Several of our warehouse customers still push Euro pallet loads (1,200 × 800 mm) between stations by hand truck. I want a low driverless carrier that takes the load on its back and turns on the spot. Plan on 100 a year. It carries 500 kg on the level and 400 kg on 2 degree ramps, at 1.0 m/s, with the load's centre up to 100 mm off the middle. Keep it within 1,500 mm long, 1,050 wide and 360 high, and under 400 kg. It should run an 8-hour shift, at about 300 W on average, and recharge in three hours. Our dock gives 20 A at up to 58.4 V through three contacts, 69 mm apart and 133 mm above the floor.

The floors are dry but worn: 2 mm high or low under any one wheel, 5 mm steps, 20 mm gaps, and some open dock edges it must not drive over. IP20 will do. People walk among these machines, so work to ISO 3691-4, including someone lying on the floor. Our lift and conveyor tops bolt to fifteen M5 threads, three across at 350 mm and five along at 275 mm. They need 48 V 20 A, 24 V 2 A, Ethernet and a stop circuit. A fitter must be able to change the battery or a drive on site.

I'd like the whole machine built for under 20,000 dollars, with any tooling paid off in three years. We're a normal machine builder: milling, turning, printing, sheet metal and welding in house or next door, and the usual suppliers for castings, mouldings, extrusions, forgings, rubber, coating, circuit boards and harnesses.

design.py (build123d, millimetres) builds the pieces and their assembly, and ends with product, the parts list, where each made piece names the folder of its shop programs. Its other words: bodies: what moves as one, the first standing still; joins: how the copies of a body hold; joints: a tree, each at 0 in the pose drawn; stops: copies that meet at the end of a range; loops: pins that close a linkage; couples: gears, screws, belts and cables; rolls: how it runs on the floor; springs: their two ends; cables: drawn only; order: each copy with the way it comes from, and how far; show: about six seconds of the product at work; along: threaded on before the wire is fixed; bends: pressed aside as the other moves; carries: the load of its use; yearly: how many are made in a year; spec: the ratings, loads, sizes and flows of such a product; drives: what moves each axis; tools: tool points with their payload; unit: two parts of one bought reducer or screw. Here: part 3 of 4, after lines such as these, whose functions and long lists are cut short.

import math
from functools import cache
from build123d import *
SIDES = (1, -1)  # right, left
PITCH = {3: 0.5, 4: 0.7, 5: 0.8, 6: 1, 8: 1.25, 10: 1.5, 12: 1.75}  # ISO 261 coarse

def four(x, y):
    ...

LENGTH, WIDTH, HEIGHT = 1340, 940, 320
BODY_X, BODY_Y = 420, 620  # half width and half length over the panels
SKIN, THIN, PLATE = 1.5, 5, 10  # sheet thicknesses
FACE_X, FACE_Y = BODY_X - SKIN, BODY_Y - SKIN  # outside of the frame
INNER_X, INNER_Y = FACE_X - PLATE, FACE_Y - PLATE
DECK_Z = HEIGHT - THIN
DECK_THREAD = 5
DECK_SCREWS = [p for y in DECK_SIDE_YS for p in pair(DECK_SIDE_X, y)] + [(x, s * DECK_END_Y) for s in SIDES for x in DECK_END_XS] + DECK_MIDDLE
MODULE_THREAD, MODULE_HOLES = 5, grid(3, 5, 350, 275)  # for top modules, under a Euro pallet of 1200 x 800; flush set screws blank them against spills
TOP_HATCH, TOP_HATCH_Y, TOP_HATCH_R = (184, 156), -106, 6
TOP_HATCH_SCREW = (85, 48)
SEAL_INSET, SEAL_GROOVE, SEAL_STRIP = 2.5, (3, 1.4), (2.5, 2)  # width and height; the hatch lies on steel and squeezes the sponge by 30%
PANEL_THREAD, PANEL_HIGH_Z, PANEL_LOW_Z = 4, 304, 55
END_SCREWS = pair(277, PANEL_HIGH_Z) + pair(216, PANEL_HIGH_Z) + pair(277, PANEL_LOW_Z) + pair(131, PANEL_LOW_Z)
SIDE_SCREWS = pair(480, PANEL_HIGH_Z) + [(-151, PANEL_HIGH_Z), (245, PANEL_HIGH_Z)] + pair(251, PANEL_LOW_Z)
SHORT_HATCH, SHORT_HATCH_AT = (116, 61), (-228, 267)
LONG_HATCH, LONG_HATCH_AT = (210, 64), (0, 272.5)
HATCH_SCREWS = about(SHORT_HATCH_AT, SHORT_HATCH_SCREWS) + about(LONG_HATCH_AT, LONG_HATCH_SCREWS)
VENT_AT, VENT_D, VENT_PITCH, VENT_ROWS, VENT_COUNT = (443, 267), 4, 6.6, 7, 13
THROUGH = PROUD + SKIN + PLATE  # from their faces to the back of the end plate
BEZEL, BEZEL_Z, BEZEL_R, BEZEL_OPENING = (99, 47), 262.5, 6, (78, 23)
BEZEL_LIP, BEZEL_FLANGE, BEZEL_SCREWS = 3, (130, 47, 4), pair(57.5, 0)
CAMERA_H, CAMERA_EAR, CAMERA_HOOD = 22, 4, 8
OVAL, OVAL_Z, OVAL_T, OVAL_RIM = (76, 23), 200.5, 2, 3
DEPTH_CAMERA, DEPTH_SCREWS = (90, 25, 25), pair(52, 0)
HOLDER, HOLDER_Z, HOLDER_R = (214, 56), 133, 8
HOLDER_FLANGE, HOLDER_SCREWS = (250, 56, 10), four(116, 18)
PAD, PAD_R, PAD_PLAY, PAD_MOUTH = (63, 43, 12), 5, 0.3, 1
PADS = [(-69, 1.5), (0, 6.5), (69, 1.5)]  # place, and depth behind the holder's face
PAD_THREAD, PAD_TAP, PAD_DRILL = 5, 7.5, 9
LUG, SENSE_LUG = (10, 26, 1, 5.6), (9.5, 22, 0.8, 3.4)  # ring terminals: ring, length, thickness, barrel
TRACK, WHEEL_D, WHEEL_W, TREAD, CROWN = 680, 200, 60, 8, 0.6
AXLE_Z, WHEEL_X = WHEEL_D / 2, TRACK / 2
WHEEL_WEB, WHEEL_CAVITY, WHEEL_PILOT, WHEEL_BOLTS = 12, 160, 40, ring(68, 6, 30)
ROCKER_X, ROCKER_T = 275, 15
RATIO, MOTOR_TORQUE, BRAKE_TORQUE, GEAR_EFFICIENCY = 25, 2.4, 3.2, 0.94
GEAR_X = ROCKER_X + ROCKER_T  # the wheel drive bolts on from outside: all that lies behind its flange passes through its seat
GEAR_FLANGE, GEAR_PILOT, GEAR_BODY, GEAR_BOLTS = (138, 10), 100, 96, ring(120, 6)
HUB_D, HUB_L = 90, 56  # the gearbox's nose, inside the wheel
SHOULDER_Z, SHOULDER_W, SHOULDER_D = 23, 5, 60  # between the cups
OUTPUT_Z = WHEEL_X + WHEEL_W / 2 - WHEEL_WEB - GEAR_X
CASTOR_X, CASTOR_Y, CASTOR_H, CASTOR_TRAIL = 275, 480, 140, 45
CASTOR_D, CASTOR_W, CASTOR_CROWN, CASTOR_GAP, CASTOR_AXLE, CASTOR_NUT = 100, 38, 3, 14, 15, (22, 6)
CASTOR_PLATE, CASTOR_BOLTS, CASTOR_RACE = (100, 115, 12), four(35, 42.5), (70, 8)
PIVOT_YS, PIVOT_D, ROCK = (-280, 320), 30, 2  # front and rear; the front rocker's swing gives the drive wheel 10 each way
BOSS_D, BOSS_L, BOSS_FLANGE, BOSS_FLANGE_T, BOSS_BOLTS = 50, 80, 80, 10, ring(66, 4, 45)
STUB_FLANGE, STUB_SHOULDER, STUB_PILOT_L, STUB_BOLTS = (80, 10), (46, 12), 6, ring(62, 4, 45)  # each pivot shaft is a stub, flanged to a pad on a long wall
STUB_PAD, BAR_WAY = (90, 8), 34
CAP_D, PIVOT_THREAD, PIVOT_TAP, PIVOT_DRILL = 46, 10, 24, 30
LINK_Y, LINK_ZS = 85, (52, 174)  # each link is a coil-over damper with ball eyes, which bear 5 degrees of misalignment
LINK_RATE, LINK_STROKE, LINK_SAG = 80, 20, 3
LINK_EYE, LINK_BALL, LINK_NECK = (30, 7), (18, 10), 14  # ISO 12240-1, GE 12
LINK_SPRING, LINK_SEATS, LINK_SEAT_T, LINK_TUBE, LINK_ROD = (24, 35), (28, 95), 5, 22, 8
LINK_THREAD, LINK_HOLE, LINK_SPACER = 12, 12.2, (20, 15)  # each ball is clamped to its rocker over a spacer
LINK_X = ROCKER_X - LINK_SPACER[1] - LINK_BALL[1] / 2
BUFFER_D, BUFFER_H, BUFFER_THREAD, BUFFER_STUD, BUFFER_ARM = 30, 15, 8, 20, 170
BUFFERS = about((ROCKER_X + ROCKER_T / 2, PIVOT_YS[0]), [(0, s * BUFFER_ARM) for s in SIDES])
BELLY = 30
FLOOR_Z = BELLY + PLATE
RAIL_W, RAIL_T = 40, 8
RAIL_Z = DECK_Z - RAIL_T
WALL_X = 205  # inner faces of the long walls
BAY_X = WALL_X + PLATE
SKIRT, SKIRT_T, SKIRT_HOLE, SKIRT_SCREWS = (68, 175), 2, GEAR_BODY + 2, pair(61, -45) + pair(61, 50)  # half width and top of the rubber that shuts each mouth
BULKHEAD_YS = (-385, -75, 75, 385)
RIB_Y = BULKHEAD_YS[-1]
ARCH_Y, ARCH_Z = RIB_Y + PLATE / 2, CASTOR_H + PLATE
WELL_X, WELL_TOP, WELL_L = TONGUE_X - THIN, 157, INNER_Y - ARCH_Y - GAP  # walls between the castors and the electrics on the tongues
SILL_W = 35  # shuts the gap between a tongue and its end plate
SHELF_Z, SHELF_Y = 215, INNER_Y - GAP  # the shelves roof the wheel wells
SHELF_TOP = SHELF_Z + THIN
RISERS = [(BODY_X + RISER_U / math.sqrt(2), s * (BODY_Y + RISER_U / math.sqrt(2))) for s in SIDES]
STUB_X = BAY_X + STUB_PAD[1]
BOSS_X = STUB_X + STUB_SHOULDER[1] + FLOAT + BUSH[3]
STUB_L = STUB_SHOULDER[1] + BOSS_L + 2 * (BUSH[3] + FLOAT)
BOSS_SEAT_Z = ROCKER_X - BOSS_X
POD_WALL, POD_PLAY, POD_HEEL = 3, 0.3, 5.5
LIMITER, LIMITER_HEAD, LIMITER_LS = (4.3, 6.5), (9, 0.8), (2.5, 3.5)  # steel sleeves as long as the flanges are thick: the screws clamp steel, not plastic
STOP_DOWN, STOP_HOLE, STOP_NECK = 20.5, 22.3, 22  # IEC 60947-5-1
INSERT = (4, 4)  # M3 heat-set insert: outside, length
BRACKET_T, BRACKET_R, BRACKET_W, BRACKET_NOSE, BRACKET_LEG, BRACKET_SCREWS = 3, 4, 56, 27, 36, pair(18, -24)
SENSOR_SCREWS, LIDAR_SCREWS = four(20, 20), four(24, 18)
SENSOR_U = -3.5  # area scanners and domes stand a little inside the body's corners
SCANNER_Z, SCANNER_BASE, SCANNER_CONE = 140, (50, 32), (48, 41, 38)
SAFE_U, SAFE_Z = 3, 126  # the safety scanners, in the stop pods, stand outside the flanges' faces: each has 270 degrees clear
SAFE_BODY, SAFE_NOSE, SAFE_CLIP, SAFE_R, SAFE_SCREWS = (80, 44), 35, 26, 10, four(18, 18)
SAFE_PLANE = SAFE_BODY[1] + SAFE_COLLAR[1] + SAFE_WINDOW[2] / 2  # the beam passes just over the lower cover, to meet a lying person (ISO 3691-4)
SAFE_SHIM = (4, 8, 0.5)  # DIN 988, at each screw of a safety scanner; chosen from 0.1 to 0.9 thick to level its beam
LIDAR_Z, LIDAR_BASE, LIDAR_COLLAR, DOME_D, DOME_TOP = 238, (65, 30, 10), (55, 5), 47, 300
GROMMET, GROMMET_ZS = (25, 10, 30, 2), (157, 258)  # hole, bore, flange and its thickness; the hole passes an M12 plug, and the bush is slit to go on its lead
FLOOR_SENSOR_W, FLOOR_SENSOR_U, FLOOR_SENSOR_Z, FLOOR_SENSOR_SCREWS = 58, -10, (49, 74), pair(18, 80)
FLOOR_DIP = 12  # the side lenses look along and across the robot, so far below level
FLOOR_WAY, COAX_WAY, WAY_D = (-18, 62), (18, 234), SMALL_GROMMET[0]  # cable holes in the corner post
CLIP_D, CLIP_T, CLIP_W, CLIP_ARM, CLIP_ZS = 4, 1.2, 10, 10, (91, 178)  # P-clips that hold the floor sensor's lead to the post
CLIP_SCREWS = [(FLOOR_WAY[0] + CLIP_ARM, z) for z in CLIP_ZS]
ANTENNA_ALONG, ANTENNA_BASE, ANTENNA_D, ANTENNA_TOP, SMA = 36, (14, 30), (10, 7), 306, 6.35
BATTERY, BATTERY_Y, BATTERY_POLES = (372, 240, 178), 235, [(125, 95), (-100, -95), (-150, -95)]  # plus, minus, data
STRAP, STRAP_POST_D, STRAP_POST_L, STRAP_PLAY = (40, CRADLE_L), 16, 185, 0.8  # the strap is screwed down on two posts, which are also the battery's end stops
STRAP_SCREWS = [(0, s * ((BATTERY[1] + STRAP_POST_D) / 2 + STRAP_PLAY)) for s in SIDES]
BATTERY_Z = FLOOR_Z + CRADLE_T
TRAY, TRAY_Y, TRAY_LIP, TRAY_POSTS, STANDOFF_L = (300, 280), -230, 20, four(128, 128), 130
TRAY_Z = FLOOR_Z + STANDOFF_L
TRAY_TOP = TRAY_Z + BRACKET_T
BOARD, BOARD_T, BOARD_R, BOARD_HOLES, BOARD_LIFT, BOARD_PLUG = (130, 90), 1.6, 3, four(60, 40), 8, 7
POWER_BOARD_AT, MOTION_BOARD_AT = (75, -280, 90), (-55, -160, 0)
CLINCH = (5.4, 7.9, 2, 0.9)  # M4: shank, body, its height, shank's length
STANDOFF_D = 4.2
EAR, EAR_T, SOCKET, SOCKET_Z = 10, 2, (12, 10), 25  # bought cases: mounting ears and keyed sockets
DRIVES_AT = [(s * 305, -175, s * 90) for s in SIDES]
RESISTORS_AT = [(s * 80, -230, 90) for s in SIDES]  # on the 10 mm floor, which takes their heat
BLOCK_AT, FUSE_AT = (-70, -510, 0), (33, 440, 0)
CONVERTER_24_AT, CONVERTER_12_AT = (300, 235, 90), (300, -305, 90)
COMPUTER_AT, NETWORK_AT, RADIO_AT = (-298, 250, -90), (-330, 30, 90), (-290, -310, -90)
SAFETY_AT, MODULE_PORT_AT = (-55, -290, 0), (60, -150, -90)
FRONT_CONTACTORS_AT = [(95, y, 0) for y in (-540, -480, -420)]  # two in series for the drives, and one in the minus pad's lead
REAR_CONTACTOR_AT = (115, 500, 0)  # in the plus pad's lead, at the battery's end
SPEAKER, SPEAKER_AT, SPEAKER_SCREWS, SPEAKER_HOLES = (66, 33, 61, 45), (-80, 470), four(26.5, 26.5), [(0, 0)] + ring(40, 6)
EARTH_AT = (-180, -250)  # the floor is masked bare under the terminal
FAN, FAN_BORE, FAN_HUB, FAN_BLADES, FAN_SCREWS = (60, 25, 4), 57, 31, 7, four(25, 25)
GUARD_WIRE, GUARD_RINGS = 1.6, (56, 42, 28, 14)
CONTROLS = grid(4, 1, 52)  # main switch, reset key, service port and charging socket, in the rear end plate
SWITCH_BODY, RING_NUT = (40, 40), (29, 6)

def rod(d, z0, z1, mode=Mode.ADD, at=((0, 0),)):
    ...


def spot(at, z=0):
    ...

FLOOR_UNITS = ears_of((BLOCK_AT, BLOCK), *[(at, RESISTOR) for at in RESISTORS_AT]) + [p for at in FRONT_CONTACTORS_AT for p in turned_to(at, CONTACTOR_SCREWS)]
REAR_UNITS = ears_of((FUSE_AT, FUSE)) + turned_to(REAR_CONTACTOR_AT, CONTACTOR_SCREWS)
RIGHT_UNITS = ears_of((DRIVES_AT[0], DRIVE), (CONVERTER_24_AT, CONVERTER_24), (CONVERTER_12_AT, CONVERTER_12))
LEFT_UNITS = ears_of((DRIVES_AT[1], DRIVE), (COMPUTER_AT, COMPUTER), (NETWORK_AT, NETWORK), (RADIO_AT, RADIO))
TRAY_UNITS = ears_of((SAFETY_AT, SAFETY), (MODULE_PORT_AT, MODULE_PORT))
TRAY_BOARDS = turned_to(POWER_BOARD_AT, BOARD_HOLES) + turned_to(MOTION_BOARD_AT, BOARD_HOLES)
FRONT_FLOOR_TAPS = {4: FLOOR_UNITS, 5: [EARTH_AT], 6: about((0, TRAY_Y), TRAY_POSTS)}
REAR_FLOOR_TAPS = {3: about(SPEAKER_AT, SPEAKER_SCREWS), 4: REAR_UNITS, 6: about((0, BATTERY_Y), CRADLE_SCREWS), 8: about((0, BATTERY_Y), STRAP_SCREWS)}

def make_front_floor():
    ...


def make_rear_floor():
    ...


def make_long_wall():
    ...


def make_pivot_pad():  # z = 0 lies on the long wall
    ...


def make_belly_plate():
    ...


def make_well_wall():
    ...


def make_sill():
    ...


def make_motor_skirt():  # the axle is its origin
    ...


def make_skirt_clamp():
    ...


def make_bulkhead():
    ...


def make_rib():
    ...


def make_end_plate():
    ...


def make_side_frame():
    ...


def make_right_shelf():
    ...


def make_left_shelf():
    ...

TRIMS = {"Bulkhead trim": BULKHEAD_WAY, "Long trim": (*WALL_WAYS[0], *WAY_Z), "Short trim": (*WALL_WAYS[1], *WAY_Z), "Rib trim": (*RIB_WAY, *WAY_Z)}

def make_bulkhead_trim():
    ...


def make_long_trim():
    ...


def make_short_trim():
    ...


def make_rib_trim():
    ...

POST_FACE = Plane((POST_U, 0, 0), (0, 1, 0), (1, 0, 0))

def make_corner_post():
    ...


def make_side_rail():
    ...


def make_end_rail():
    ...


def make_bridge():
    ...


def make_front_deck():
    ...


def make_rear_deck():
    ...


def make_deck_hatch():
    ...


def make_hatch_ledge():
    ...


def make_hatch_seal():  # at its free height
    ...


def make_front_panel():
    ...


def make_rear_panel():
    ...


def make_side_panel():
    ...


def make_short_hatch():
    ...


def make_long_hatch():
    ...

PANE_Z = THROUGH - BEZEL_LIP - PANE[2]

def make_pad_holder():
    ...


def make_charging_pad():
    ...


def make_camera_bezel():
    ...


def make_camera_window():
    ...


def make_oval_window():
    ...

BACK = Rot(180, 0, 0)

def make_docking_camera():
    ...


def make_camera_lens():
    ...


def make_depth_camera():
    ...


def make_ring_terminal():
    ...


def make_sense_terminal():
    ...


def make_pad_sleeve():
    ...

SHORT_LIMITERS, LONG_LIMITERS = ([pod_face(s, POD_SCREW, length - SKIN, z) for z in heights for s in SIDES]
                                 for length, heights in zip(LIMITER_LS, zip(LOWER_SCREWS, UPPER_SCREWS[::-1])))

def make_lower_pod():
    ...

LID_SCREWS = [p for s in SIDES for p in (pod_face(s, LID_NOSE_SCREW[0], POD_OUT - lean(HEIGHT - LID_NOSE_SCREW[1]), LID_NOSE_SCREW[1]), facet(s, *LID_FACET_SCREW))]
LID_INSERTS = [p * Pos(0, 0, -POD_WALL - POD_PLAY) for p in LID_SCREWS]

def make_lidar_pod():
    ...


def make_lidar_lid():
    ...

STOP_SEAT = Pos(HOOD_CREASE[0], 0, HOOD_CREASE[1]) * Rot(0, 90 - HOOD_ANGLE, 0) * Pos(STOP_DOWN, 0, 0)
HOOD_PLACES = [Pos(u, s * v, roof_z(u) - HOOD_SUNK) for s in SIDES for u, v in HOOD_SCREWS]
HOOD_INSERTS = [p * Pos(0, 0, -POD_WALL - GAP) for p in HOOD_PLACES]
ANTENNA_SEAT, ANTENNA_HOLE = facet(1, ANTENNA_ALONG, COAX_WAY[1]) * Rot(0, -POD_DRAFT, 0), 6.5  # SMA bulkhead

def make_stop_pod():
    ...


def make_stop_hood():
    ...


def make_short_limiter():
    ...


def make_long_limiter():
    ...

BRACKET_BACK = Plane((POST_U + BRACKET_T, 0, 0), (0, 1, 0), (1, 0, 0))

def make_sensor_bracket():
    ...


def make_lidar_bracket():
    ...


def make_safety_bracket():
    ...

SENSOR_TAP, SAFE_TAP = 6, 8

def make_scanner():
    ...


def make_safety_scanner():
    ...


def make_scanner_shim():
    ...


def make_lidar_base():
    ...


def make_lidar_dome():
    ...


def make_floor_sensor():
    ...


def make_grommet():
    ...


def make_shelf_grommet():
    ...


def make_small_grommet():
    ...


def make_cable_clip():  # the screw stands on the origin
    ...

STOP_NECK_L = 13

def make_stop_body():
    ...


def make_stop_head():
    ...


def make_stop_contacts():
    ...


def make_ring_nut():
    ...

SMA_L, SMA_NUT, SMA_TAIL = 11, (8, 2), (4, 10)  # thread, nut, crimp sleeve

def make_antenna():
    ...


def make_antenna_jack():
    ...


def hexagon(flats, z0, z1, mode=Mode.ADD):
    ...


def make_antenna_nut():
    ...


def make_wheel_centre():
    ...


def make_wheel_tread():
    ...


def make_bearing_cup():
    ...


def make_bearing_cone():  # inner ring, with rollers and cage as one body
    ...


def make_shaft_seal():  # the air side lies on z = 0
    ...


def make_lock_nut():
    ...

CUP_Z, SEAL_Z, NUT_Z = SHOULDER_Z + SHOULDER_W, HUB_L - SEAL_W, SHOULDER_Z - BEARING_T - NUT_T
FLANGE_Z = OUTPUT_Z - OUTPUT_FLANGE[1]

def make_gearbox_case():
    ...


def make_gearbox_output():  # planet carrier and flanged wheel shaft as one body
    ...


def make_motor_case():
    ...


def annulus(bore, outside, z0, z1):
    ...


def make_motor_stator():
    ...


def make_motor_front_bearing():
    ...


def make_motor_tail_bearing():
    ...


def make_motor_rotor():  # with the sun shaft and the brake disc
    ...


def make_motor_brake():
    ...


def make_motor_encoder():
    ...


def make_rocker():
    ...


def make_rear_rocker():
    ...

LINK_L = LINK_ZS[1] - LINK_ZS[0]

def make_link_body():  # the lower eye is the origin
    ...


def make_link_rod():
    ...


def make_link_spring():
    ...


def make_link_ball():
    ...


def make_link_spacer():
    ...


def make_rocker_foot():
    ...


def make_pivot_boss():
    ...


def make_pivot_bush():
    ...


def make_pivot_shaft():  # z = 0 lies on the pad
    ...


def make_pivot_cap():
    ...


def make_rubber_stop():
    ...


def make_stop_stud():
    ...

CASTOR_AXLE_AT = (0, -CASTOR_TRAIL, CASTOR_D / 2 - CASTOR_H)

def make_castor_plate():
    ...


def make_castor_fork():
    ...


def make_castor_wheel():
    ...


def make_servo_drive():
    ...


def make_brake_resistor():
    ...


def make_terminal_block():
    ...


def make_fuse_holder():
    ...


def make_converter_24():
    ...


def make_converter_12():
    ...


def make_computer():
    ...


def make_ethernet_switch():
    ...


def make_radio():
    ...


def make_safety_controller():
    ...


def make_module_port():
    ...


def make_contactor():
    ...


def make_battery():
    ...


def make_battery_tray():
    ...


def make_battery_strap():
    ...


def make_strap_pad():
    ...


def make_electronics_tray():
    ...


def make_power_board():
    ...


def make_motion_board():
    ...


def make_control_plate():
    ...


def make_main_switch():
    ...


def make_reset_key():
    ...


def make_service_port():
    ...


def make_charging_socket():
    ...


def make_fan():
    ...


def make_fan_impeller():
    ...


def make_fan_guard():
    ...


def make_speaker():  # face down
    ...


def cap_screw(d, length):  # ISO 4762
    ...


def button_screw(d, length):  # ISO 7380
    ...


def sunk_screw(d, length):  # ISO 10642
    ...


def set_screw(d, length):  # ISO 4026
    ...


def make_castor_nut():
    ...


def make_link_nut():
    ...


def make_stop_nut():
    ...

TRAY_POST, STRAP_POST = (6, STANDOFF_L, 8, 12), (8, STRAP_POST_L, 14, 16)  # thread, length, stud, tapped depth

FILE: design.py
def standoff_ends(d, length, stud, tap):
    rod(d, -stud, 0)
    rod(d, length - tap, length, Mode.SUBTRACT)


@cache
def make_tray_post():
    with BuildPart() as post:
        hexagon(10, 0, STANDOFF_L)
        standoff_ends(*TRAY_POST)
    return post.part


@cache
def make_strap_post():
    with BuildPart() as post:
        rod(STRAP_POST_D, 0, STRAP_POST_L - PLATE)
        hexagon(13, 0, STRAP_POST_L)
        standoff_ends(*STRAP_POST)
    return post.part


@cache
def make_clinch_nut():
    with BuildPart() as body:
        rod(CLINCH[1], 0, CLINCH[2])
        rod(CLINCH[0], -CLINCH[3], 0)
        Hole(2)
    return body.part


@cache
def make_board_standoff():
    return annulus(3, STANDOFF_D, 0, BOARD_LIFT)


@cache
def make_insert():
    return annulus(3, INSERT[0], -INSERT[1], 0)


# ================================================================ where each copy stands
def face(k, distance):
    """An upright plane with its z axis pointing out of the front (0), right (1), rear (2) or left (3)."""
    return Rot(0, 0, 90 * k) * Location(Plane.XZ.offset(distance))


def axle(side, x, y=0):
    return Pos(0, y, AXLE_Z) * face(side, x)


def at_points(places, points, z=0, flip=False):
    return [place * Pos(x, y, z) * (BACK if flip else Pos()) for place in places for x, y in points]


def each(places, *inner):
    return [place * i for place in places for i in inner]


def across(y):
    return Pos(0, y + PLATE / 2, 0) * face(0, 0)


def in_way(name, plates, ways=(1,)):
    x0, x1, y0, y1 = TRIMS[name]
    return each(plates, *[Pos(way * (x0 + x1) / 2, (y0 + y1) / 2) for way in ways])


HOME = [Pos()]
WALLS, BULKHEADS = [face(1, WALL_X), face(1, -BAY_X)], [across(y) for y in BULKHEAD_YS]
RIBS = [Rot(0, 0, turn) * across(s * RIB_Y) for turn in (0, 180) for s in SIDES]
PODS = [Pos(x, y, 0) * Rot(0, 0, 90 * k - 45) for k, (x, y) in enumerate([(BODY_X, -BODY_Y), (BODY_X, BODY_Y), (-BODY_X, BODY_Y), (-BODY_X, -BODY_Y)])]
STOP_PODS, LIDAR_PODS = PODS[0::2], PODS[1::2]
ENDS, FLANKS = [face(k, FACE_Y) for k in (0, 2)], [face(k, FACE_X) for k in (1, 3)]
BEHIND = face(0, INNER_Y)
CASTORS = [Pos(s * CASTOR_X, way * CASTOR_Y, CASTOR_H) for way in (-1, 1) for s in SIDES]
GEARS = [axle(s, GEAR_X) for s in SIDES]

STUBS = [axle(s, STUB_X, y) for y in PIVOT_YS for s in SIDES]
BOSSES = each(STUBS, Pos(0, 0, BOSS_X - STUB_X))
SKIRTS = [axle(s, BAY_X) for s in SIDES]
ROCKER_FACES = [face(1, ROCKER_X), face(1, -ROCKER_X - ROCKER_T)]
LINKS = [Pos(s * LINK_X, LINK_Y, LINK_ZS[0]) for s in SIDES]
LINK_PINS = [Pos(0, LINK_Y, z) * face(s, LINK_X) for z in LINK_ZS for s in SIDES]
WHEELS = [axle(s, WHEEL_X) for s in SIDES]
BEARINGS = each(GEARS, Pos(0, 0, CUP_Z), Pos(0, 0, SHOULDER_Z) * BACK)
BRACKETS = each(LIDAR_PODS, Pos(0, 0, SCANNER_Z)) + each(LIDAR_PODS, Pos(0, 0, LIDAR_Z)) + each(STOP_PODS, Pos(0, 0, SAFE_Z))
SCANNER_SEATS, LIDAR_SEATS, SAFE_SEATS = each(BRACKETS[:2], Pos(SENSOR_U, 0)), each(BRACKETS[2:4], Pos(SENSOR_U, 0)), each(BRACKETS[4:], Pos(SAFE_U, 0))
STOPS = each(STOP_PODS, STOP_SEAT)
CONTROL_PLATE = face(2, INNER_Y - BRACKET_T) * Pos(0, HOLDER_Z)
CONTROL_SEATS = at_points([CONTROL_PLATE], CONTROLS)
FANS = [place * Pos(*VENT_AT, -PLATE) * Rot(0, 180, 0) for place in FLANKS]
POST_FACES = each(PODS, Location(POST_FACE))
CLIPS = at_points(POST_FACES, CLIP_SCREWS, -THIN, flip=True)
BOARD_Z = TRAY_Z + BOARD_LIFT
PAD_BACK = -HOLDER_FLANGE[2]
PAD_LUGS = [BEHIND * Pos(x, HOLDER_Z, PAD_BACK) * Rot(0, 180, 0) for x, _ in PADS]
EARTH_LUG = Pos(*EARTH_AT, FLOOR_Z) * Rot(0, 0, 180)
BUFFER_PLACES = [Pos(s * x, y, SHELF_Z) * BACK for s in SIDES for x, y in BUFFERS]

AT = {
    "Front floor": [Pos(0, 0, BELLY)],
    "Rear floor": [Pos(0, 0, BELLY)],
    "Bulkhead": BULKHEADS,
    "Long wall": WALLS,
    "Pivot pad": each(STUBS, Pos(0, 0, -STUB_PAD[1])),
    "Belly plate": [Pos(0, 0, BELLY)],
    "Well wall": [Pos(0, way * (ARCH_Y + WELL_L / 2), 0) * Rot(0, 0, turn) for way in (-1, 1) for turn in (0, 180)],
    "Sill": [Pos(0, way * (INNER_Y - SILL_W / 2), FLOOR_Z) for way in (-1, 1)],
    "End plate": each(ENDS, Pos(0, 0, -PLATE)),
    "Right shelf": [Pos(0, 0, SHELF_Z)],
    "Left shelf": [Pos(0, 0, SHELF_Z)],
    "Rib": RIBS,
    "Side frame": each(FLANKS, Pos(0, 0, -PLATE)),
    "Corner post": PODS,
    "Side rail": [Pos(INNER_X - RAIL_W / 2, 0, RAIL_Z) * Rot(0, 0, 90), Pos(RAIL_W / 2 - INNER_X, 0, DECK_Z) * Rot(0, 0, 90) * BACK],
    "End rail": [Rot(0, 0, turn) * Pos(0, INNER_Y - RAIL_W / 2, RAIL_Z) for turn in (180, 0)],
    "Bridge": [Pos(0, 0, RAIL_Z)],
    "Bulkhead trim": in_way("Bulkhead trim", BULKHEADS),
    "Long trim": in_way("Long trim", WALLS, SIDES),
    "Short trim": in_way("Short trim", WALLS, SIDES),
    "Rib trim": in_way("Rib trim", RIBS),
    "Shelf grommet": [Pos(s * x, y, SHELF_TOP) for s in SIDES for x, y in RISERS],
    "Motor skirt": SKIRTS,
    "Skirt clamp": each(SKIRTS, Pos(0, 0, SKIRT_T)),
    "Front deck": [Pos(0, 0, DECK_Z)],
    "Rear deck": [Pos(0, 0, DECK_Z)],
    "Deck hatch": [Pos(0, TOP_HATCH_Y, DECK_Z)],
    "Hatch ledge": [Pos(0, TOP_HATCH_Y, DECK_Z - THIN)],
    "Hatch seal": [Pos(0, TOP_HATCH_Y, DECK_Z - SEAL_GROOVE[1])],
    "Front panel": ENDS[:1],
    "Rear panel": ENDS[1:],
    "Side panel": FLANKS,
    "Short hatch": each(FLANKS, Pos(SHORT_HATCH_AT)),
    "Long hatch": each(FLANKS, Pos(LONG_HATCH_AT)),
    "Pad holder": [BEHIND * Pos(0, HOLDER_Z)],
    "Charging pad": [BEHIND * Pos(x, HOLDER_Z, THROUGH - depth - PAD[2]) for x, depth in PADS],
    "Pad sleeve": PAD_LUGS[0::2],
    "Ring terminal": PAD_LUGS[0::2] + [EARTH_LUG],
    "Sense terminal": PAD_LUGS[1:2],
    "Camera bezel": [BEHIND * Pos(0, BEZEL_Z)],
    "Camera window": [BEHIND * Pos(0, BEZEL_Z, PANE_Z)],
    "Docking camera": [BEHIND * Pos(0, BEZEL_Z)],
    "Camera lens": [BEHIND * Pos(0, BEZEL_Z)],
    "Oval window": [ENDS[0] * Pos(0, OVAL_Z)],
    "Depth camera": [BEHIND * Pos(0, OVAL_Z)],
    "Lower pod": PODS,
    "Lidar pod": LIDAR_PODS,
    "Lidar lid": LIDAR_PODS,
    "Stop pod": STOP_PODS,
    "Stop hood": STOP_PODS,
    "Short limiter": each(PODS, *SHORT_LIMITERS),
    "Long limiter": each(PODS, *LONG_LIMITERS),
    "Sensor bracket": BRACKETS[:2],
    "Lidar bracket": BRACKETS[2:4],
    "Safety bracket": BRACKETS[4:],
    "Scanner": SCANNER_SEATS,
    "Scanner shim": at_points(SAFE_SEATS, SAFE_SCREWS),
    "Safety scanner": each(SAFE_SEATS, Pos(0, 0, SAFE_SHIM[2])),
    "Lidar base": LIDAR_SEATS,
    "Lidar dome": LIDAR_SEATS,
    "Floor sensor": POST_FACES,
    "Cable clip": CLIPS,
    "Grommet": at_points(POST_FACES, [(0, z) for z in GROMMET_ZS]),
    "Small grommet": at_points(POST_FACES[0::2], [COAX_WAY]),
    "Stop body": STOPS,
    "Stop head": STOPS,
    "Stop contacts": STOPS,
    "Ring nut": each(STOPS, Pos(0, 0, -POD_WALL) * BACK) + each(CONTROL_SEATS, Pos(0, 0, BRACKET_T)),
    "Antenna": each(STOP_PODS, ANTENNA_SEAT),
    "Antenna jack": each(STOP_PODS, ANTENNA_SEAT * Pos(0, 0, -POD_WALL)),
    "Antenna nut": each(STOP_PODS, ANTENNA_SEAT),
    "Rocker": ROCKER_FACES,
    "Rear rocker": ROCKER_FACES,
    "Rocker foot": CASTORS,
    "Link body": LINKS,
    "Link rod": LINKS,
    "Link spring": each(LINKS, Pos(0, 0, LINK_SEATS[0])),
    "Link ball": LINK_PINS,
    "Link spacer": each(LINK_PINS, Pos(0, 0, LINK_BALL[1] / 2)),
    "Link nut": each(LINK_PINS, Pos(0, 0, -LINK_BALL[1] / 2) * BACK),
    "Pivot boss": BOSSES,
    "Pivot bush": each(BOSSES, Pos(0, 0, BOSS_L), BACK),
    "Pivot shaft": STUBS,
    "Pivot cap": each(STUBS, Pos(0, 0, STUB_L)),
    "Rubber stop": BUFFER_PLACES,
    "Stop stud": BUFFER_PLACES,
    "Stop nut": each(BUFFER_PLACES, Pos(0, 0, -THIN) * BACK),
    "Bearing cup": BEARINGS,
    "Bearing cone": BEARINGS,
    "Shaft seal": each(GEARS, Pos(0, 0, HUB_L) * BACK),
    "Lock nut": each(GEARS, Pos(0, 0, NUT_Z)),
    "Wheel centre": WHEELS,
    "Wheel tread": WHEELS,
    **dict.fromkeys(["Gearbox case", "Gearbox output", "Motor case", "Motor stator", "Motor rotor", "Motor front bearing", "Motor tail bearing", "Motor brake", "Motor encoder"], GEARS),
    "Castor plate": CASTORS,
    "Castor nut": at_points(CASTORS, CASTOR_BOLTS, -CASTOR_PLATE[2], flip=True),
    "Castor fork": CASTORS,
    "Castor wheel": each(CASTORS, *[Pos(CASTOR_AXLE_AT) * Pos(s * (CASTOR_GAP + CASTOR_W) / 2, 0) * Rot(0, 90, 0) for s in SIDES]),
    "Battery tray": [Pos(0, BATTERY_Y, FLOOR_Z)],
    "Battery": [Pos(0, BATTERY_Y, BATTERY_Z)],
    "Strap post": at_points(HOME, REAR_FLOOR_TAPS[8], BATTERY_Z),
    **dict.fromkeys(["Battery strap", "Strap pad"], [Pos(0, BATTERY_Y, BATTERY_Z + STRAP_POST_L)]),
    "Servo drive": [spot(at, SHELF_TOP) for at in DRIVES_AT],
    "Brake resistor": [spot(at, FLOOR_Z) for at in RESISTORS_AT],
    "Terminal block": [spot(BLOCK_AT, FLOOR_Z)],
    "Contactor": [spot(at, FLOOR_Z) for at in (*FRONT_CONTACTORS_AT, REAR_CONTACTOR_AT)],
    "Speaker": [Pos(*SPEAKER_AT, FLOOR_Z)],
    "Fuse holder": [spot(FUSE_AT, FLOOR_Z)],
    "Converter 24": [spot(CONVERTER_24_AT, SHELF_TOP)],
    "Converter 12": [spot(CONVERTER_12_AT, SHELF_TOP)],
    "Computer": [spot(COMPUTER_AT, SHELF_TOP)],
    "Ethernet switch": [spot(NETWORK_AT, SHELF_TOP)],
    "Radio": [spot(RADIO_AT, SHELF_TOP)],
    "Control plate": [CONTROL_PLATE],
    "Main switch": CONTROL_SEATS[:1],
    "Reset key": CONTROL_SEATS[1:2],
    "Service port": CONTROL_SEATS[2:3],
    "Charging socket": CONTROL_SEATS[3:],
    "Fan": FANS,
    "Fan impeller": FANS,
    "Fan guard": each(FANS, Pos(0, 0, FAN[1])),
    "Tray post": at_points(HOME, FRONT_FLOOR_TAPS[6], FLOOR_Z),
    "Electronics tray": [Pos(0, TRAY_Y, TRAY_Z)],
    "Clinch nut": at_points(HOME, TRAY_UNITS, TRAY_Z, flip=True),
    "Board standoff": at_points(HOME, TRAY_BOARDS, TRAY_Z),
    "Power board": [spot(POWER_BOARD_AT, BOARD_Z)],
    "Motion board": [spot(MOTION_BOARD_AT, BOARD_Z)],
    "Safety controller": [spot(SAFETY_AT, TRAY_TOP)],
    "Module port": [spot(MODULE_PORT_AT, TRAY_TOP)],
    "Lid insert": each(LIDAR_PODS, *LID_INSERTS),
    "Hood insert": each(STOP_PODS, *HOOD_INSERTS),
}

# Screws that join metal to metal go in with medium thread-locker, which is not drawn
# It cracks plastics, so those at pods, lids, windows, holder and clips go in dry; the pod screws are locked by their preload on the limiters.
SCREWS = {  # shape, thread, length, places
    "Deck screw": (sunk_screw, DECK_THREAD, 12, at_points(HOME, DECK_SCREWS, HEIGHT)),
    "Deck plug": (set_screw, MODULE_THREAD, THIN, at_points(HOME, MODULE_HOLES, HEIGHT)),
    "Deck hatch screw": (sunk_screw, 3, 10, at_points(AT["Deck hatch"], four(*TOP_HATCH_SCREW), THIN)),
    "Panel screw": (button_screw, PANEL_THREAD, 10, at_points(ENDS, END_SCREWS, SKIN) + at_points(FLANKS, SIDE_SCREWS + HATCH_SCREWS, SKIN)),
    "Pod screw": (button_screw, PANEL_THREAD, 10, each(AT["Short limiter"] + AT["Long limiter"], Pos(0, 0, LIMITER_HEAD[1]))),
    "Lid screw": (button_screw, 3, 8, each(LIDAR_PODS, *LID_SCREWS)),
    "Hood screw": (sunk_screw, 3, 8, each(STOP_PODS, *HOOD_PLACES)),
    "Sensor screw": (cap_screw, 3, 8, at_points(SCANNER_SEATS, SENSOR_SCREWS, -BRACKET_T, flip=True) + at_points(LIDAR_SEATS, LIDAR_SCREWS, -BRACKET_T, flip=True)),
    "Scanner screw": (cap_screw, 4, 10, at_points(SAFE_SEATS, SAFE_SCREWS, -BRACKET_T, flip=True)),
    "Bracket screw": (cap_screw, 5, 8, at_points(each(BRACKETS, Location(BRACKET_BACK)), BRACKET_SCREWS)),
    "Floor sensor screw": (cap_screw, 5, 8, at_points(AT["Floor sensor"], FLOOR_SENSOR_SCREWS, BRACKET_T)),
    "Clip screw": (cap_screw, 4, 6, each(CLIPS, Pos(0, 0, 2 * CLIP_T))),
    "Holder screw": (cap_screw, 5, 16, at_points(AT["Pad holder"], HOLDER_SCREWS, PAD_BACK, flip=True)),
    "Pad screw": (cap_screw, PAD_THREAD, 16, each(PAD_LUGS[0::2], Pos(0, 0, LUG[2]))),
    "Sense pad screw": (cap_screw, PAD_THREAD, 12, each(PAD_LUGS[1:2], Pos(0, 0, SENSE_LUG[2]))),
    "Earth screw": (cap_screw, 5, 10, [EARTH_LUG * Pos(0, 0, LUG[2])]),
    "Bezel screw": (cap_screw, 4, 16, at_points(AT["Camera bezel"], BEZEL_SCREWS, -BEZEL_FLANGE[2] - CAMERA_EAR, flip=True)),
    "Camera screw": (cap_screw, 4, 8, at_points(AT["Depth camera"], DEPTH_SCREWS, -EAR_T, flip=True)),
    "Housing screw": (cap_screw, 8, 20, at_points(GEARS, GEAR_BOLTS, GEAR_FLANGE[1])),
    "Wheel screw": (cap_screw, 8, 20, at_points(WHEELS, WHEEL_BOLTS, WHEEL_W / 2)),
    "Boss screw": (cap_screw, 6, 25, at_points(BOSSES, BOSS_BOLTS, BOSS_SEAT_Z + ROCKER_T)),
    "Pivot screw": (cap_screw, PIVOT_THREAD, 25, each(AT["Pivot cap"], Pos(0, 0, THIN))),
    "Stub screw": (cap_screw, 8, 30, at_points(AT["Pivot pad"], STUB_BOLTS, -PLATE, flip=True)),
    "Link screw": (cap_screw, LINK_THREAD, 60, each(LINK_PINS, Pos(0, 0, ROCKER_X + ROCKER_T - LINK_X))),
    "Skirt screw": (button_screw, 4, 10, at_points(AT["Skirt clamp"], SKIRT_SCREWS, SKIN)),
    "Castor screw": (cap_screw, 10, 35, at_points(CASTORS, CASTOR_BOLTS, PLATE)),
    "Battery tray screw": (cap_screw, 6, 12, at_points(HOME, REAR_FLOOR_TAPS[6], BATTERY_Z)),
    "Strap screw": (cap_screw, 8, 20, at_points(AT["Battery strap"], STRAP_SCREWS, RAIL_T)),
    "Unit screw": (cap_screw, 4, 8, at_points(HOME, FLOOR_UNITS + REAR_UNITS, FLOOR_Z + EAR_T) + at_points(HOME, RIGHT_UNITS + LEFT_UNITS, SHELF_TOP + EAR_T)),
    "Tray unit screw": (cap_screw, 4, 8, at_points(HOME, TRAY_UNITS, TRAY_TOP + EAR_T)),
    "Board screw": (cap_screw, 3, 6, at_points(HOME, TRAY_BOARDS, BOARD_Z + BOARD_T)),
    "Tray screw": (cap_screw, 6, 12, at_points(HOME, FRONT_FLOOR_TAPS[6], TRAY_TOP)),
    "Control plate screw": (cap_screw, 5, 12, at_points([CONTROL_PLATE], HOLDER_SCREWS, flip=True)),
    "Speaker screw": (cap_screw, 3, 10, at_points(AT["Speaker"], SPEAKER_SCREWS, BRACKET_T)),
    "Fan screw": (cap_screw, 4, 35, at_points(FANS, FAN_SCREWS, FAN[1] + GUARD_WIRE)),
}
AT.update({name: places for name, (*_, places) in SCREWS.items()})


def screw(name):
    shape, d, length, _ = SCREWS[name]
    return shape(d, length)


if __name__ == "__main__":
    assembly = Compound(children=[
        *[place * make_front_floor() for place in AT["Front floor"]],  # Front floor
        *[place * make_rear_floor() for place in AT["Rear floor"]],  # Rear floor
        *[place * make_bulkhead() for place in AT["Bulkhead"]],  # Bulkhead
        *[place * make_long_wall() for place in AT["Long wall"]],  # Long wall
        *[place * make_pivot_pad() for place in AT["Pivot pad"]],  # Pivot pad
        *[place * make_belly_plate() for place in AT["Belly plate"]],  # Belly plate
        *[place * make_well_wall() for place in AT["Well wall"]],  # Well wall
        *[place * make_sill() for place in AT["Sill"]],  # Sill
        *[place * make_end_plate() for place in AT["End plate"]],  # End plate
        *[place * make_right_shelf() for place in AT["Right shelf"]],  # Right shelf
        *[place * make_left_shelf() for place in AT["Left shelf"]],  # Left shelf
        *[place * make_rib() for place in AT["Rib"]],  # Rib
        *[place * make_side_frame() for place in AT["Side frame"]],  # Side frame
        *[place * make_corner_post() for place in AT["Corner post"]],  # Corner post
        *[place * make_side_rail() for place in AT["Side rail"]],  # Side rail
        *[place * make_end_rail() for place in AT["End rail"]],  # End rail
        *[place * make_bridge() for place in AT["Bridge"]],  # Bridge
        *[place * make_bulkhead_trim() for place in AT["Bulkhead trim"]],  # Bulkhead trim
        *[place * make_long_trim() for place in AT["Long trim"]],  # Long trim
        *[place * make_short_trim() for place in AT["Short trim"]],  # Short trim
        *[place * make_rib_trim() for place in AT["Rib trim"]],  # Rib trim
        *[place * make_shelf_grommet() for place in AT["Shelf grommet"]],  # Shelf grommet
        *[place * make_motor_skirt() for place in AT["Motor skirt"]],  # Motor skirt
        *[place * make_skirt_clamp() for place in AT["Skirt clamp"]],  # Skirt clamp
        *[place * make_front_deck() for place in AT["Front deck"]],  # Front deck
        *[place * make_rear_deck() for place in AT["Rear deck"]],  # Rear deck
        *[place * make_deck_hatch() for place in AT["Deck hatch"]],  # Deck hatch
        *[place * make_hatch_ledge() for place in AT["Hatch ledge"]],  # Hatch ledge
        *[place * make_hatch_seal() for place in AT["Hatch seal"]],  # Hatch seal
        *[place * make_front_panel() for place in AT["Front panel"]],  # Front panel
        *[place * make_rear_panel() for place in AT["Rear panel"]],  # Rear panel
        *[place * make_side_panel() for place in AT["Side panel"]],  # Side panel
        *[place * make_short_hatch() for place in AT["Short hatch"]],  # Short hatch
        *[place * make_long_hatch() for place in AT["Long hatch"]],  # Long hatch
        *[place * make_pad_holder() for place in AT["Pad holder"]],  # Pad holder
        *[place * make_charging_pad() for place in AT["Charging pad"]],  # Charging pad
        *[place * make_pad_sleeve() for place in AT["Pad sleeve"]],  # Pad sleeve
        *[place * make_ring_terminal() for place in AT["Ring terminal"]],  # Ring terminal
        *[place * make_sense_terminal() for place in AT["Sense terminal"]],  # Sense terminal
        *[place * make_camera_bezel() for place in AT["Camera bezel"]],  # Camera bezel
        *[place * make_camera_window() for place in AT["Camera window"]],  # Camera window
        *[place * make_docking_camera() for place in AT["Docking camera"]],  # Docking camera
        *[place * make_camera_lens() for place in AT["Camera lens"]],  # Camera lens
        *[place * make_oval_window() for place in AT["Oval window"]],  # Oval window
        *[place * make_depth_camera() for place in AT["Depth camera"]],  # Depth camera
        *[place * make_lower_pod() for place in AT["Lower pod"]],  # Lower pod
        *[place * make_lidar_pod() for place in AT["Lidar pod"]],  # Lidar pod
        *[place * make_lidar_lid() for place in AT["Lidar lid"]],  # Lidar lid
        *[place * make_stop_pod() for place in AT["Stop pod"]],  # Stop pod
        *[place * make_stop_hood() for place in AT["Stop hood"]],  # Stop hood
        *[place * make_short_limiter() for place in AT["Short limiter"]],  # Short limiter
        *[place * make_long_limiter() for place in AT["Long limiter"]],  # Long limiter
        *[place * make_sensor_bracket() for place in AT["Sensor bracket"]],  # Sensor bracket
        *[place * make_lidar_bracket() for place in AT["Lidar bracket"]],  # Lidar bracket
        *[place * make_safety_bracket() for place in AT["Safety bracket"]],  # Safety bracket
        *[place * make_scanner() for place in AT["Scanner"]],  # Scanner
        *[place * make_scanner_shim() for place in AT["Scanner shim"]],  # Scanner shim
        *[place * make_safety_scanner() for place in AT["Safety scanner"]],  # Safety scanner
        *[place * make_lidar_base() for place in AT["Lidar base"]],  # Lidar base
        *[place * make_lidar_dome() for place in AT["Lidar dome"]],  # Lidar dome
        *[place * make_floor_sensor() for place in AT["Floor sensor"]],  # Floor sensor
        *[place * make_cable_clip() for place in AT["Cable clip"]],  # Cable clip
        *[place * make_grommet() for place in AT["Grommet"]],  # Grommet
        *[place * make_small_grommet() for place in AT["Small grommet"]],  # Small grommet
        *[place * make_stop_body() for place in AT["Stop body"]],  # Stop body
        *[place * make_stop_head() for place in AT["Stop head"]],  # Stop head
        *[place * make_stop_contacts() for place in AT["Stop contacts"]],  # Stop contacts
        *[place * make_ring_nut() for place in AT["Ring nut"]],  # Ring nut
        *[place * make_antenna() for place in AT["Antenna"]],  # Antenna
        *[place * make_antenna_jack() for place in AT["Antenna jack"]],  # Antenna jack
        *[place * make_antenna_nut() for place in AT["Antenna nut"]],  # Antenna nut
        *[place * make_rocker() for place in AT["Rocker"]],  # Rocker
        *[place * make_rear_rocker() for place in AT["Rear rocker"]],  # Rear rocker
        *[place * make_rocker_foot() for place in AT["Rocker foot"]],  # Rocker foot
        *[place * make_link_body() for place in AT["Link body"]],  # Link body
        *[place * make_link_rod() for place in AT["Link rod"]],  # Link rod
        *[place * make_link_spring() for place in AT["Link spring"]],  # Link spring
        *[place * make_link_ball() for place in AT["Link ball"]],  # Link ball
        *[place * make_link_spacer() for place in AT["Link spacer"]],  # Link spacer
        *[place * make_link_nut() for place in AT["Link nut"]],  # Link nut
        *[place * make_pivot_boss() for place in AT["Pivot boss"]],  # Pivot boss
        *[place * make_pivot_bush() for place in AT["Pivot bush"]],  # Pivot bush
        *[place * make_pivot_shaft() for place in AT["Pivot shaft"]],  # Pivot shaft
        *[place * make_pivot_cap() for place in AT["Pivot cap"]],  # Pivot cap
        *[place * make_rubber_stop() for place in AT["Rubber stop"]],  # Rubber stop
        *[place * make_stop_stud() for place in AT["Stop stud"]],  # Stop stud
        *[place * make_stop_nut() for place in AT["Stop nut"]],  # Stop nut
        *[place * make_bearing_cup() for place in AT["Bearing cup"]],  # Bearing cup
        *[place * make_bearing_cone() for place in AT["Bearing cone"]],  # Bearing cone
        *[place * make_shaft_seal() for place in AT["Shaft seal"]],  # Shaft seal
        *[place * make_lock_nut() for place in AT["Lock nut"]],  # Lock nut
        *[place * make_wheel_centre() for place in AT["Wheel centre"]],  # Wheel centre
        *[place * make_wheel_tread() for place in AT["Wheel tread"]],  # Wheel tread
        *[place * make_gearbox_case() for place in AT["Gearbox case"]],  # Gearbox case
        *[place * make_gearbox_output() for place in AT["Gearbox output"]],  # Gearbox output
        *[place * make_motor_case() for place in AT["Motor case"]],  # Motor case
        *[place * make_motor_stator() for place in AT["Motor stator"]],  # Motor stator
        *[place * make_motor_rotor() for place in AT["Motor rotor"]],  # Motor rotor
        *[place * make_motor_front_bearing() for place in AT["Motor front bearing"]],  # Motor front bearing
        *[place * make_motor_tail_bearing() for place in AT["Motor tail bearing"]],  # Motor tail bearing
        *[place * make_motor_brake() for place in AT["Motor brake"]],  # Motor brake

        *[place * make_motor_encoder() for place in AT["Motor encoder"]],  # Motor encoder
        *[place * make_castor_plate() for place in AT["Castor plate"]],  # Castor plate
        *[place * make_castor_nut() for place in AT["Castor nut"]],  # Castor nut
        *[place * make_castor_fork() for place in AT["Castor fork"]],  # Castor fork
        *[place * make_castor_wheel() for place in AT["Castor wheel"]],  # Castor wheel
        *[place * make_battery_tray() for place in AT["Battery tray"]],  # Battery tray
        *[place * make_battery() for place in AT["Battery"]],  # Battery
        *[place * make_battery_strap() for place in AT["Battery strap"]],  # Battery strap
        *[place * make_strap_pad() for place in AT["Strap pad"]],  # Strap pad
        *[place * make_strap_post() for place in AT["Strap post"]],  # Strap post
        *[place * make_servo_drive() for place in AT["Servo drive"]],  # Servo drive
        *[place * make_brake_resistor() for place in AT["Brake resistor"]],  # Brake resistor
        *[place * make_terminal_block() for place in AT["Terminal block"]],  # Terminal block
        *[place * make_contactor() for place in AT["Contactor"]],  # Contactor
        *[place * make_speaker() for place in AT["Speaker"]],  # Speaker
        *[place * make_fuse_holder() for place in AT["Fuse holder"]],  # Fuse holder
        *[place * make_converter_24() for place in AT["Converter 24"]],  # Converter 24
        *[place * make_converter_12() for place in AT["Converter 12"]],  # Converter 12
        *[place * make_computer() for place in AT["Computer"]],  # Computer
        *[place * make_ethernet_switch() for place in AT["Ethernet switch"]],  # Ethernet switch
        *[place * make_radio() for place in AT["Radio"]],  # Radio
        *[place * make_control_plate() for place in AT["Control plate"]],  # Control plate
        *[place * make_main_switch() for place in AT["Main switch"]],  # Main switch
        *[place * make_reset_key() for place in AT["Reset key"]],  # Reset key
        *[place * make_service_port() for place in AT["Service port"]],  # Service port
        *[place * make_charging_socket() for place in AT["Charging socket"]],  # Charging socket
        *[place * make_fan() for place in AT["Fan"]],  # Fan
        *[place * make_fan_impeller() for place in AT["Fan impeller"]],  # Fan impeller
        *[place * make_fan_guard() for place in AT["Fan guard"]],  # Fan guard
        *[place * make_tray_post() for place in AT["Tray post"]],  # Tray post
        *[place * make_electronics_tray() for place in AT["Electronics tray"]],  # Electronics tray
        *[place * make_clinch_nut() for place in AT["Clinch nut"]],  # Clinch nut
        *[place * make_board_standoff() for place in AT["Board standoff"]],  # Board standoff
        *[place * make_power_board() for place in AT["Power board"]],  # Power board
        *[place * make_motion_board() for place in AT["Motion board"]],  # Motion board
        *[place * make_safety_controller() for place in AT["Safety controller"]],  # Safety controller
        *[place * make_module_port() for place in AT["Module port"]],  # Module port
        *[place * make_insert() for place in AT["Lid insert"]],  # Lid insert
        *[place * make_insert() for place in AT["Hood insert"]],  # Hood insert
        *[place * screw("Deck screw") for place in AT["Deck screw"]],  # Deck screw
        *[place * screw("Deck plug") for place in AT["Deck plug"]],  # Deck plug
        *[place * screw("Deck hatch screw") for place in AT["Deck hatch screw"]],  # Deck hatch screw
        *[place * screw("Panel screw") for place in AT["Panel screw"]],  # Panel screw
        *[place * screw("Pod screw") for place in AT["Pod screw"]],  # Pod screw
        *[place * screw("Lid screw") for place in AT["Lid screw"]],  # Lid screw
        *[place * screw("Hood screw") for place in AT["Hood screw"]],  # Hood screw
        *[place * screw("Sensor screw") for place in AT["Sensor screw"]],  # Sensor screw
        *[place * screw("Scanner screw") for place in AT["Scanner screw"]],  # Scanner screw
        *[place * screw("Bracket screw") for place in AT["Bracket screw"]],  # Bracket screw
        *[place * screw("Floor sensor screw") for place in AT["Floor sensor screw"]],  # Floor sensor screw
        *[place * screw("Clip screw") for place in AT["Clip screw"]],  # Clip screw
        *[place * screw("Holder screw") for place in AT["Holder screw"]],  # Holder screw
        *[place * screw("Pad screw") for place in AT["Pad screw"]],  # Pad screw
        *[place * screw("Sense pad screw") for place in AT["Sense pad screw"]],  # Sense pad screw
        *[place * screw("Earth screw") for place in AT["Earth screw"]],  # Earth screw
        *[place * screw("Bezel screw") for place in AT["Bezel screw"]],  # Bezel screw
        *[place * screw("Camera screw") for place in AT["Camera screw"]],  # Camera screw
        *[place * screw("Housing screw") for place in AT["Housing screw"]],  # Housing screw
        *[place * screw("Wheel screw") for place in AT["Wheel screw"]],  # Wheel screw
        *[place * screw("Boss screw") for place in AT["Boss screw"]],  # Boss screw
        *[place * screw("Pivot screw") for place in AT["Pivot screw"]],  # Pivot screw
        *[place * screw("Stub screw") for place in AT["Stub screw"]],  # Stub screw
        *[place * screw("Link screw") for place in AT["Link screw"]],  # Link screw
        *[place * screw("Skirt screw") for place in AT["Skirt screw"]],  # Skirt screw
        *[place * screw("Castor screw") for place in AT["Castor screw"]],  # Castor screw
        *[place * screw("Battery tray screw") for place in AT["Battery tray screw"]],  # Battery tray screw
        *[place * screw("Strap screw") for place in AT["Strap screw"]],  # Strap screw
        *[place * screw("Unit screw") for place in AT["Unit screw"]],  # Unit screw
        *[place * screw("Tray unit screw") for place in AT["Tray unit screw"]],  # Tray unit screw
        *[place * screw("Board screw") for place in AT["Board screw"]],  # Board screw
        *[place * screw("Tray screw") for place in AT["Tray screw"]],  # Tray screw
        *[place * screw("Control plate screw") for place in AT["Control plate screw"]],  # Control plate screw
        *[place * screw("Speaker screw") for place in AT["Speaker screw"]],  # Speaker screw
        *[place * screw("Fan screw") for place in AT["Fan screw"]],  # Fan screw
    ])


# ================================================================ the product
STEEL, SHEET, ALUMINIUM = "mild steel S235", "steel DC01", "aluminium 5052-H32"
BLACK, GREY, GLOSS, ZINC = "#141414 paint", "#484848 paint", "#0c0c0c gloss paint", "zinc steel"
FRAME = ["Front floor", "Rear floor", "Bulkhead", "Long wall", "Pivot pad", "Belly plate", "Well wall", "Sill", "End plate", "Right shelf", "Left shelf", "Rib", "Side frame", "Corner post", "Side rail", "End rail", "Bridge"]
GEAR_FIXED = ["Gearbox case", "Bearing cup", "Shaft seal", "Motor case", "Motor stator", "Motor front bearing", "Motor tail bearing", "Motor brake", "Motor encoder"]
GEAR_TURNING = ["Gearbox output", "Bearing cone", "Lock nut"]


def made(names, material, finish, **more):
    return {name: {"folder": name.lower().replace(" ", "_"), "material": material, "finish": finish, **more} for name in names}


def bought(what, material, finish, grams, threads=None):
    return {"bought": what, "material": material, "finish": finish, "grams": grams, **({"threads": threads} if threads else {})}


def thread(d, points, z0, z1, male=False, pitch=None):
    return [{"male": male, "d": d, "pitch": pitch or PITCH[d], "from": [x, y, z0], "to": [x, y, z1]} for x, y in points]


def standoff_threads(d, length, stud, tap):
    return thread(d, AXIS, 0, -stud, True) + thread(d, AXIS, length, length - tap)


AXIS, SMA_PITCH = [(0, 0)], 0.706
SERVO = (f"AGV wheel drive: planetary gearbox {RATIO}:1 with flange output on wheel bearings set by its maker, 700 kg, 110 N m; "
         f"servo motor 48 V 750 W {MOTOR_TORQUE} N m 3000 rpm with 24 V spring brake of {BRAKE_TORQUE} N m and safety encoder")
WHEEL = "AGV drive wheel 200 x 60, polyurethane 92 Shore A hot-cast on iron, flange fixing, 700 kg"
CASTOR = "twin-wheel swivel castor 100 x 38, crowned antistatic polyurethane, ball bearings, height 140, offset 45, 400 kg"
DAMPER = (f"coil-over damper, {LINK_L + LINK_SAG} between ball eyes of {LINK_THREAD}, stroke {LINK_STROKE} with inner stops, "
          f"spring {LINK_RATE} N/mm on a threaded seat, preload 40 N")
CABLE_BUSH = "slit push-in rubber cable bush for a 25 mm hole in 5 mm plate"
BUFFER = "rubber buffer 30 x 15 with stud M8 x 20"
BUTTON = "emergency stop button 22 mm, 37 mm head, twist release, 2 NC, 24 V"
LIDAR = "3D dome lidar with fixed lead, Ethernet, 24 V 7 W"
BLOWER = "axial fan 60 x 60 x 25, 24 V 2 W, 38 m3/h"
CAMERA = "docking camera, USB, 5 V 1 W"
NECK = thread(STOP_NECK, AXIS, 0, STOP_NECK_L, True, 1.5)
STANDARD = {cap_screw: "ISO4762", button_screw: "ISO7380", sunk_screw: "ISO10642", set_screw: "ISO4026"}
PIECES = {
    **made(FRAME + ["Hatch ledge"], STEEL, BLACK),
    **made(["Front deck", "Rear deck", "Deck hatch"], "structural steel S355", BLACK),
    **made(["Front panel", "Rear panel", "Side panel", "Short hatch", "Long hatch"], SHEET, GREY),
    **made(["Rocker", "Rear rocker"], "structural steel S355", ZINC),
    **made(["Rocker foot", "Pivot cap", "Battery tray", "Battery strap"], STEEL, ZINC),
    **made(["Skirt clamp"], SHEET, ZINC),
    **made(["Motor skirt"], "rubber NBR", "black rubber"),
    **made(["Pivot boss"], "steel C45", "blackened steel"),
    **made(["Pivot shaft"], "alloy steel 42CrMo4", "ground steel"),  # bar sold quenched and tempered
    **made(["Lower pod", "Lidar pod", "Stop pod"], "PC-ABS", "#0c0c0c gloss plastic"),
    **made(["Lidar lid", "Stop hood"], "PA12", GLOSS),
    **made(["Sensor bracket", "Lidar bracket", "Safety bracket", "Control plate"], ALUMINIUM, "black anodised aluminium"),
    **made(["Electronics tray"], ALUMINIUM, "aluminium"),
    **made(["Pad holder", "Camera bezel"], "acetal (POM)", "#101010 plastic"),
    **made(["Charging pad"], "brass C360", "brass"),
    **made(["Camera window", "Oval window"], "acrylic", "#101010 plastic"),  # a black grade that passes infrared; the docking lens looks out through a hole
    **made(["Power board", "Motion board"], "FR4", "green"),
    "Wheel centre": bought(WHEEL, "cast iron", "cast iron", 4450),
    "Wheel tread": bought(WHEEL, "polyurethane", "#4a4a4a rubber", 335),
    "Gearbox case": bought(SERVO, "steel", "black paint", 4900),
    "Gearbox output": bought(SERVO, "steel", "steel", 2600, thread(8, WHEEL_BOLTS, OUTPUT_Z, FLANGE_Z)),
    "Motor case": bought(SERVO, "aluminium", "black paint", 750),
    "Motor stator": bought(SERVO, "electrical steel and copper", "copper", 1150),
    "Motor rotor": bought(SERVO, "steel and magnets", "steel", 750),
    "Motor front bearing": bought(SERVO, "bearing steel", "steel", 65),
    "Motor tail bearing": bought(SERVO, "bearing steel", "steel", 22),
    "Motor brake": bought(SERVO, "steel", ZINC, 600),
    "Motor encoder": bought(SERVO, "plastic", "blue plastic", 60),
    "Bearing cup": bought(SERVO, "bearing steel 100Cr6", "ground steel", 89),
    "Bearing cone": bought(SERVO, "bearing steel 100Cr6", "ground steel", 181),
    "Shaft seal": bought(SERVO, "nbr rubber", "black rubber", 37),
    "Lock nut": bought(SERVO, "steel", "steel", 85),
    "Pivot bush": bought("flanged sintered bush 30 x 38 x 30, flange 46 x 4", "sintered bronze", "bronze", 99),
    "Link body": bought(DAMPER, "steel", "blackened steel", 210),
    "Link rod": bought(DAMPER, "steel", "steel", 95),
    "Link spring": bought(DAMPER, "spring steel", "#c0281e paint", 112),
    "Link ball": bought(DAMPER, "bearing steel 100Cr6", "ground steel", 9),
    "Link spacer": bought(f"hardened steel spacer for M{LINK_THREAD}, {LINK_SPACER[0]} x {LINK_SPACER[1]}", "steel", "blackened steel", 23),
    "Rubber stop": bought(BUFFER, "rubber", "black rubber", 11),
    "Stop stud": bought(BUFFER, ZINC, ZINC, 18, thread(BUFFER_THREAD, AXIS, 0, -BUFFER_STUD, True)),
    "Castor plate": bought(CASTOR, "steel", ZINC, 1200),
    "Castor fork": bought(CASTOR, "steel", ZINC, 900),
    "Castor wheel": bought(CASTOR, "polyurethane on cast iron", "#4a4a4a rubber", 1100),
    "Safety scanner": bought(f"safety laser scanner 80 x 80 x 86, scan plane {SAFE_PLANE} above its foot, IEC 61496-3 type 3, PL d, 275 degrees, 3 m protective field, 70 mm resolution, 80 ms, "
                             "tested OSSD pair, switchable field sets, fixed lead, 24 V 6 W", "aluminium", "#080808 plastic", 600, thread(4, SAFE_SCREWS, 0, SAFE_TAP)),
    "Scanner shim": bought(f"shim ring {SAFE_SHIM[0]} x {SAFE_SHIM[1]} x {SAFE_SHIM[2]}, steel, DIN 988", "steel", "steel", 0.15),
    "Scanner": bought("270 degree laser area scanner with fixed lead and warning output, 24 V 4 W", "plastic", "#080808 plastic", 150, thread(3, SENSOR_SCREWS, 0, SENSOR_TAP)),
    "Lidar base": bought(LIDAR, "aluminium", "#9a9a9a paint", 235, thread(3, LIDAR_SCREWS, 0, SENSOR_TAP)),
    "Lidar dome": bought(LIDAR, "PC", "#101c60 gloss plastic", 30),
    "Floor sensor": bought(f"laser floor sensor with fixed lead, one beam down and two {FLOOR_DIP} degrees below level, an output for each that is on while it sees the floor, "
                           "test input, 20 ms, 24 V 1 W", "plastic", "#141414 plastic", 70),
    **{name: bought(f"headed and knurled steel compression limiter for M4, {LIMITER[1]} x {length}", "steel", "blackened steel", 0.7)
       for name, length in zip(("Short limiter", "Long limiter"), LIMITER_LS)},
    "Docking camera": bought(CAMERA, "plastic", "#101010 plastic", 90),
    "Camera lens": bought(CAMERA, "glass", "#b0b0b0 plastic", 0.05),
    "Depth camera": bought("stereo depth camera, USB, 5 V 3 W", "aluminium", "dark grey paint", 75),
    "Stop body": bought(BUTTON, "PA6", "#f0a028 plastic", 16, thread(STOP_NECK, AXIS, 0, -STOP_NECK_L, True, 1.5)),
    "Stop head": bought(BUTTON, "PA6", "#b02820 plastic", 16),
    "Stop contacts": bought(BUTTON, "PA6", "grey plastic", 28),
    "Ring nut": bought("ring nut M22 x 1.5", "PA6", "black plastic", 4, thread(STOP_NECK, AXIS, 0, RING_NUT[1], pitch=1.5)),
    "Antenna": bought("hinged rod antenna 2.4 and 5 GHz, SMA plug", "plastic", "#141414 plastic", 12, thread(SMA, AXIS, SMA_NUT[1], SMA_L - POD_WALL + 1, pitch=SMA_PITCH)),
    "Antenna jack": bought("SMA bulkhead jack 1/4-36, crimped", "brass", "brass", 3.5, thread(SMA, AXIS, 0, SMA_L, True, SMA_PITCH)),
    "Antenna nut": bought("SMA bulkhead nut 1/4-36", "brass", "brass", 0.4, thread(SMA, AXIS, 0, SMA_NUT[1], pitch=SMA_PITCH)),
    "Grommet": bought(f"{CABLE_BUSH}, bore {GROMMET[1]}", "rubber", "black rubber", 5),
    "Shelf grommet": bought(f"{CABLE_BUSH}, for a 6 mm lead", "rubber", "black rubber", 5.5),
    "Hatch seal": bought(f"self-adhesive closed-cell EPDM sponge strip {SEAL_STRIP[0]} x {SEAL_STRIP[1]}, cut to length", "EPDM foam", "black rubber", 0.5),
    "Small grommet": bought("push-in rubber cable bush for a 16 mm hole in 5 mm plate, bore 12", "rubber", "black rubber", 1.3),
    **{name: bought("EPDM rubber edge trim for 10 mm plate, cut to length", "rubber", "black rubber", round(0.07 * (x1 - x0 + y1 - y0))) for name, (x0, x1, y0, y1) in TRIMS.items()},
    "Cable clip": bought("screw-on nylon cable clip for a 4 mm lead", "PA6", "black plastic", 0.5),
    "Ring terminal": bought("crimp ring terminal M5, 4-6 mm2", "copper, tinned", "tin", 1.6),
    "Sense terminal": bought("crimp ring terminal M5, 0.5-1.5 mm2", "copper, tinned", "tin", 0.8),
    "Pad sleeve": bought("brass round spacer for M5, 8 x 10", "brass", "brass", 2.4),
    "Battery": bought("LiFePO4 battery pack 51.2 V 60 Ah with two handles, inner fuse, protection board (BMS), thermistors and isolated CAN", "steel case", "#2060b0 paint", 31000),
    "Strap pad": bought("self-adhesive EPDM sponge strip 40 x 10, cut to length", "EPDM foam", "black rubber", 12),
    "Servo drive": bought("servo drive 48 V, 20 A rated, 45 A peak, with soft start, safe stop 1, safe torque off, brake output, isolated signals and 63 V braking chopper", "aluminium", "black paint", 450),
    "Brake resistor": bought("aluminium-housed braking resistor 3.3 ohm, 100 W rated, 1200 W for 2 s, with thermal switch and plug", "aluminium", "aluminium", 280),
    "Terminal block": bought("covered distribution block, 18 ways, 80 V 100 A, with branch fuses 40 A, 40 A, 25 A, 10 A and 5 A", "PA6 and copper", "grey plastic", 650),
    "Contactor": bought("sealed DC contactor 80 V 100 A with mirror contact, coil 24 V 2 W", "PA6", "black plastic", 200),
    "Fuse holder": bought("covered fuse holder 80 V with 100 A main fuse and two 25 A charging fuses", "PA6", "black plastic", 230),
    "Converter 24": bought("isolated DC-DC converter 48 V to 24 V, 240 W", "aluminium", "aluminium", 700),
    "Converter 12": bought("isolated DC-DC converter 48 V to 12 V, 100 W", "aluminium", "aluminium", 400),
    "Computer": bought("fanless navigation computer, 12 V 45 W", "aluminium", "dark grey paint", 2000),
    "Ethernet switch": bought("Ethernet hub with power over Ethernet, 8 ports, 24 V 5 W", "steel case", "#2060b0 paint", 400),
    "Radio": bought("wireless LAN client, 24 V 4 W", "aluminium", "grey paint", 250),
    "Safety controller": bought("two-channel safety controller, PL e, with speed monitor for two encoders, OSSD inputs and two isolated pulse inputs, 24 V 6 W", "PC", "#f0c020 plastic", 600),
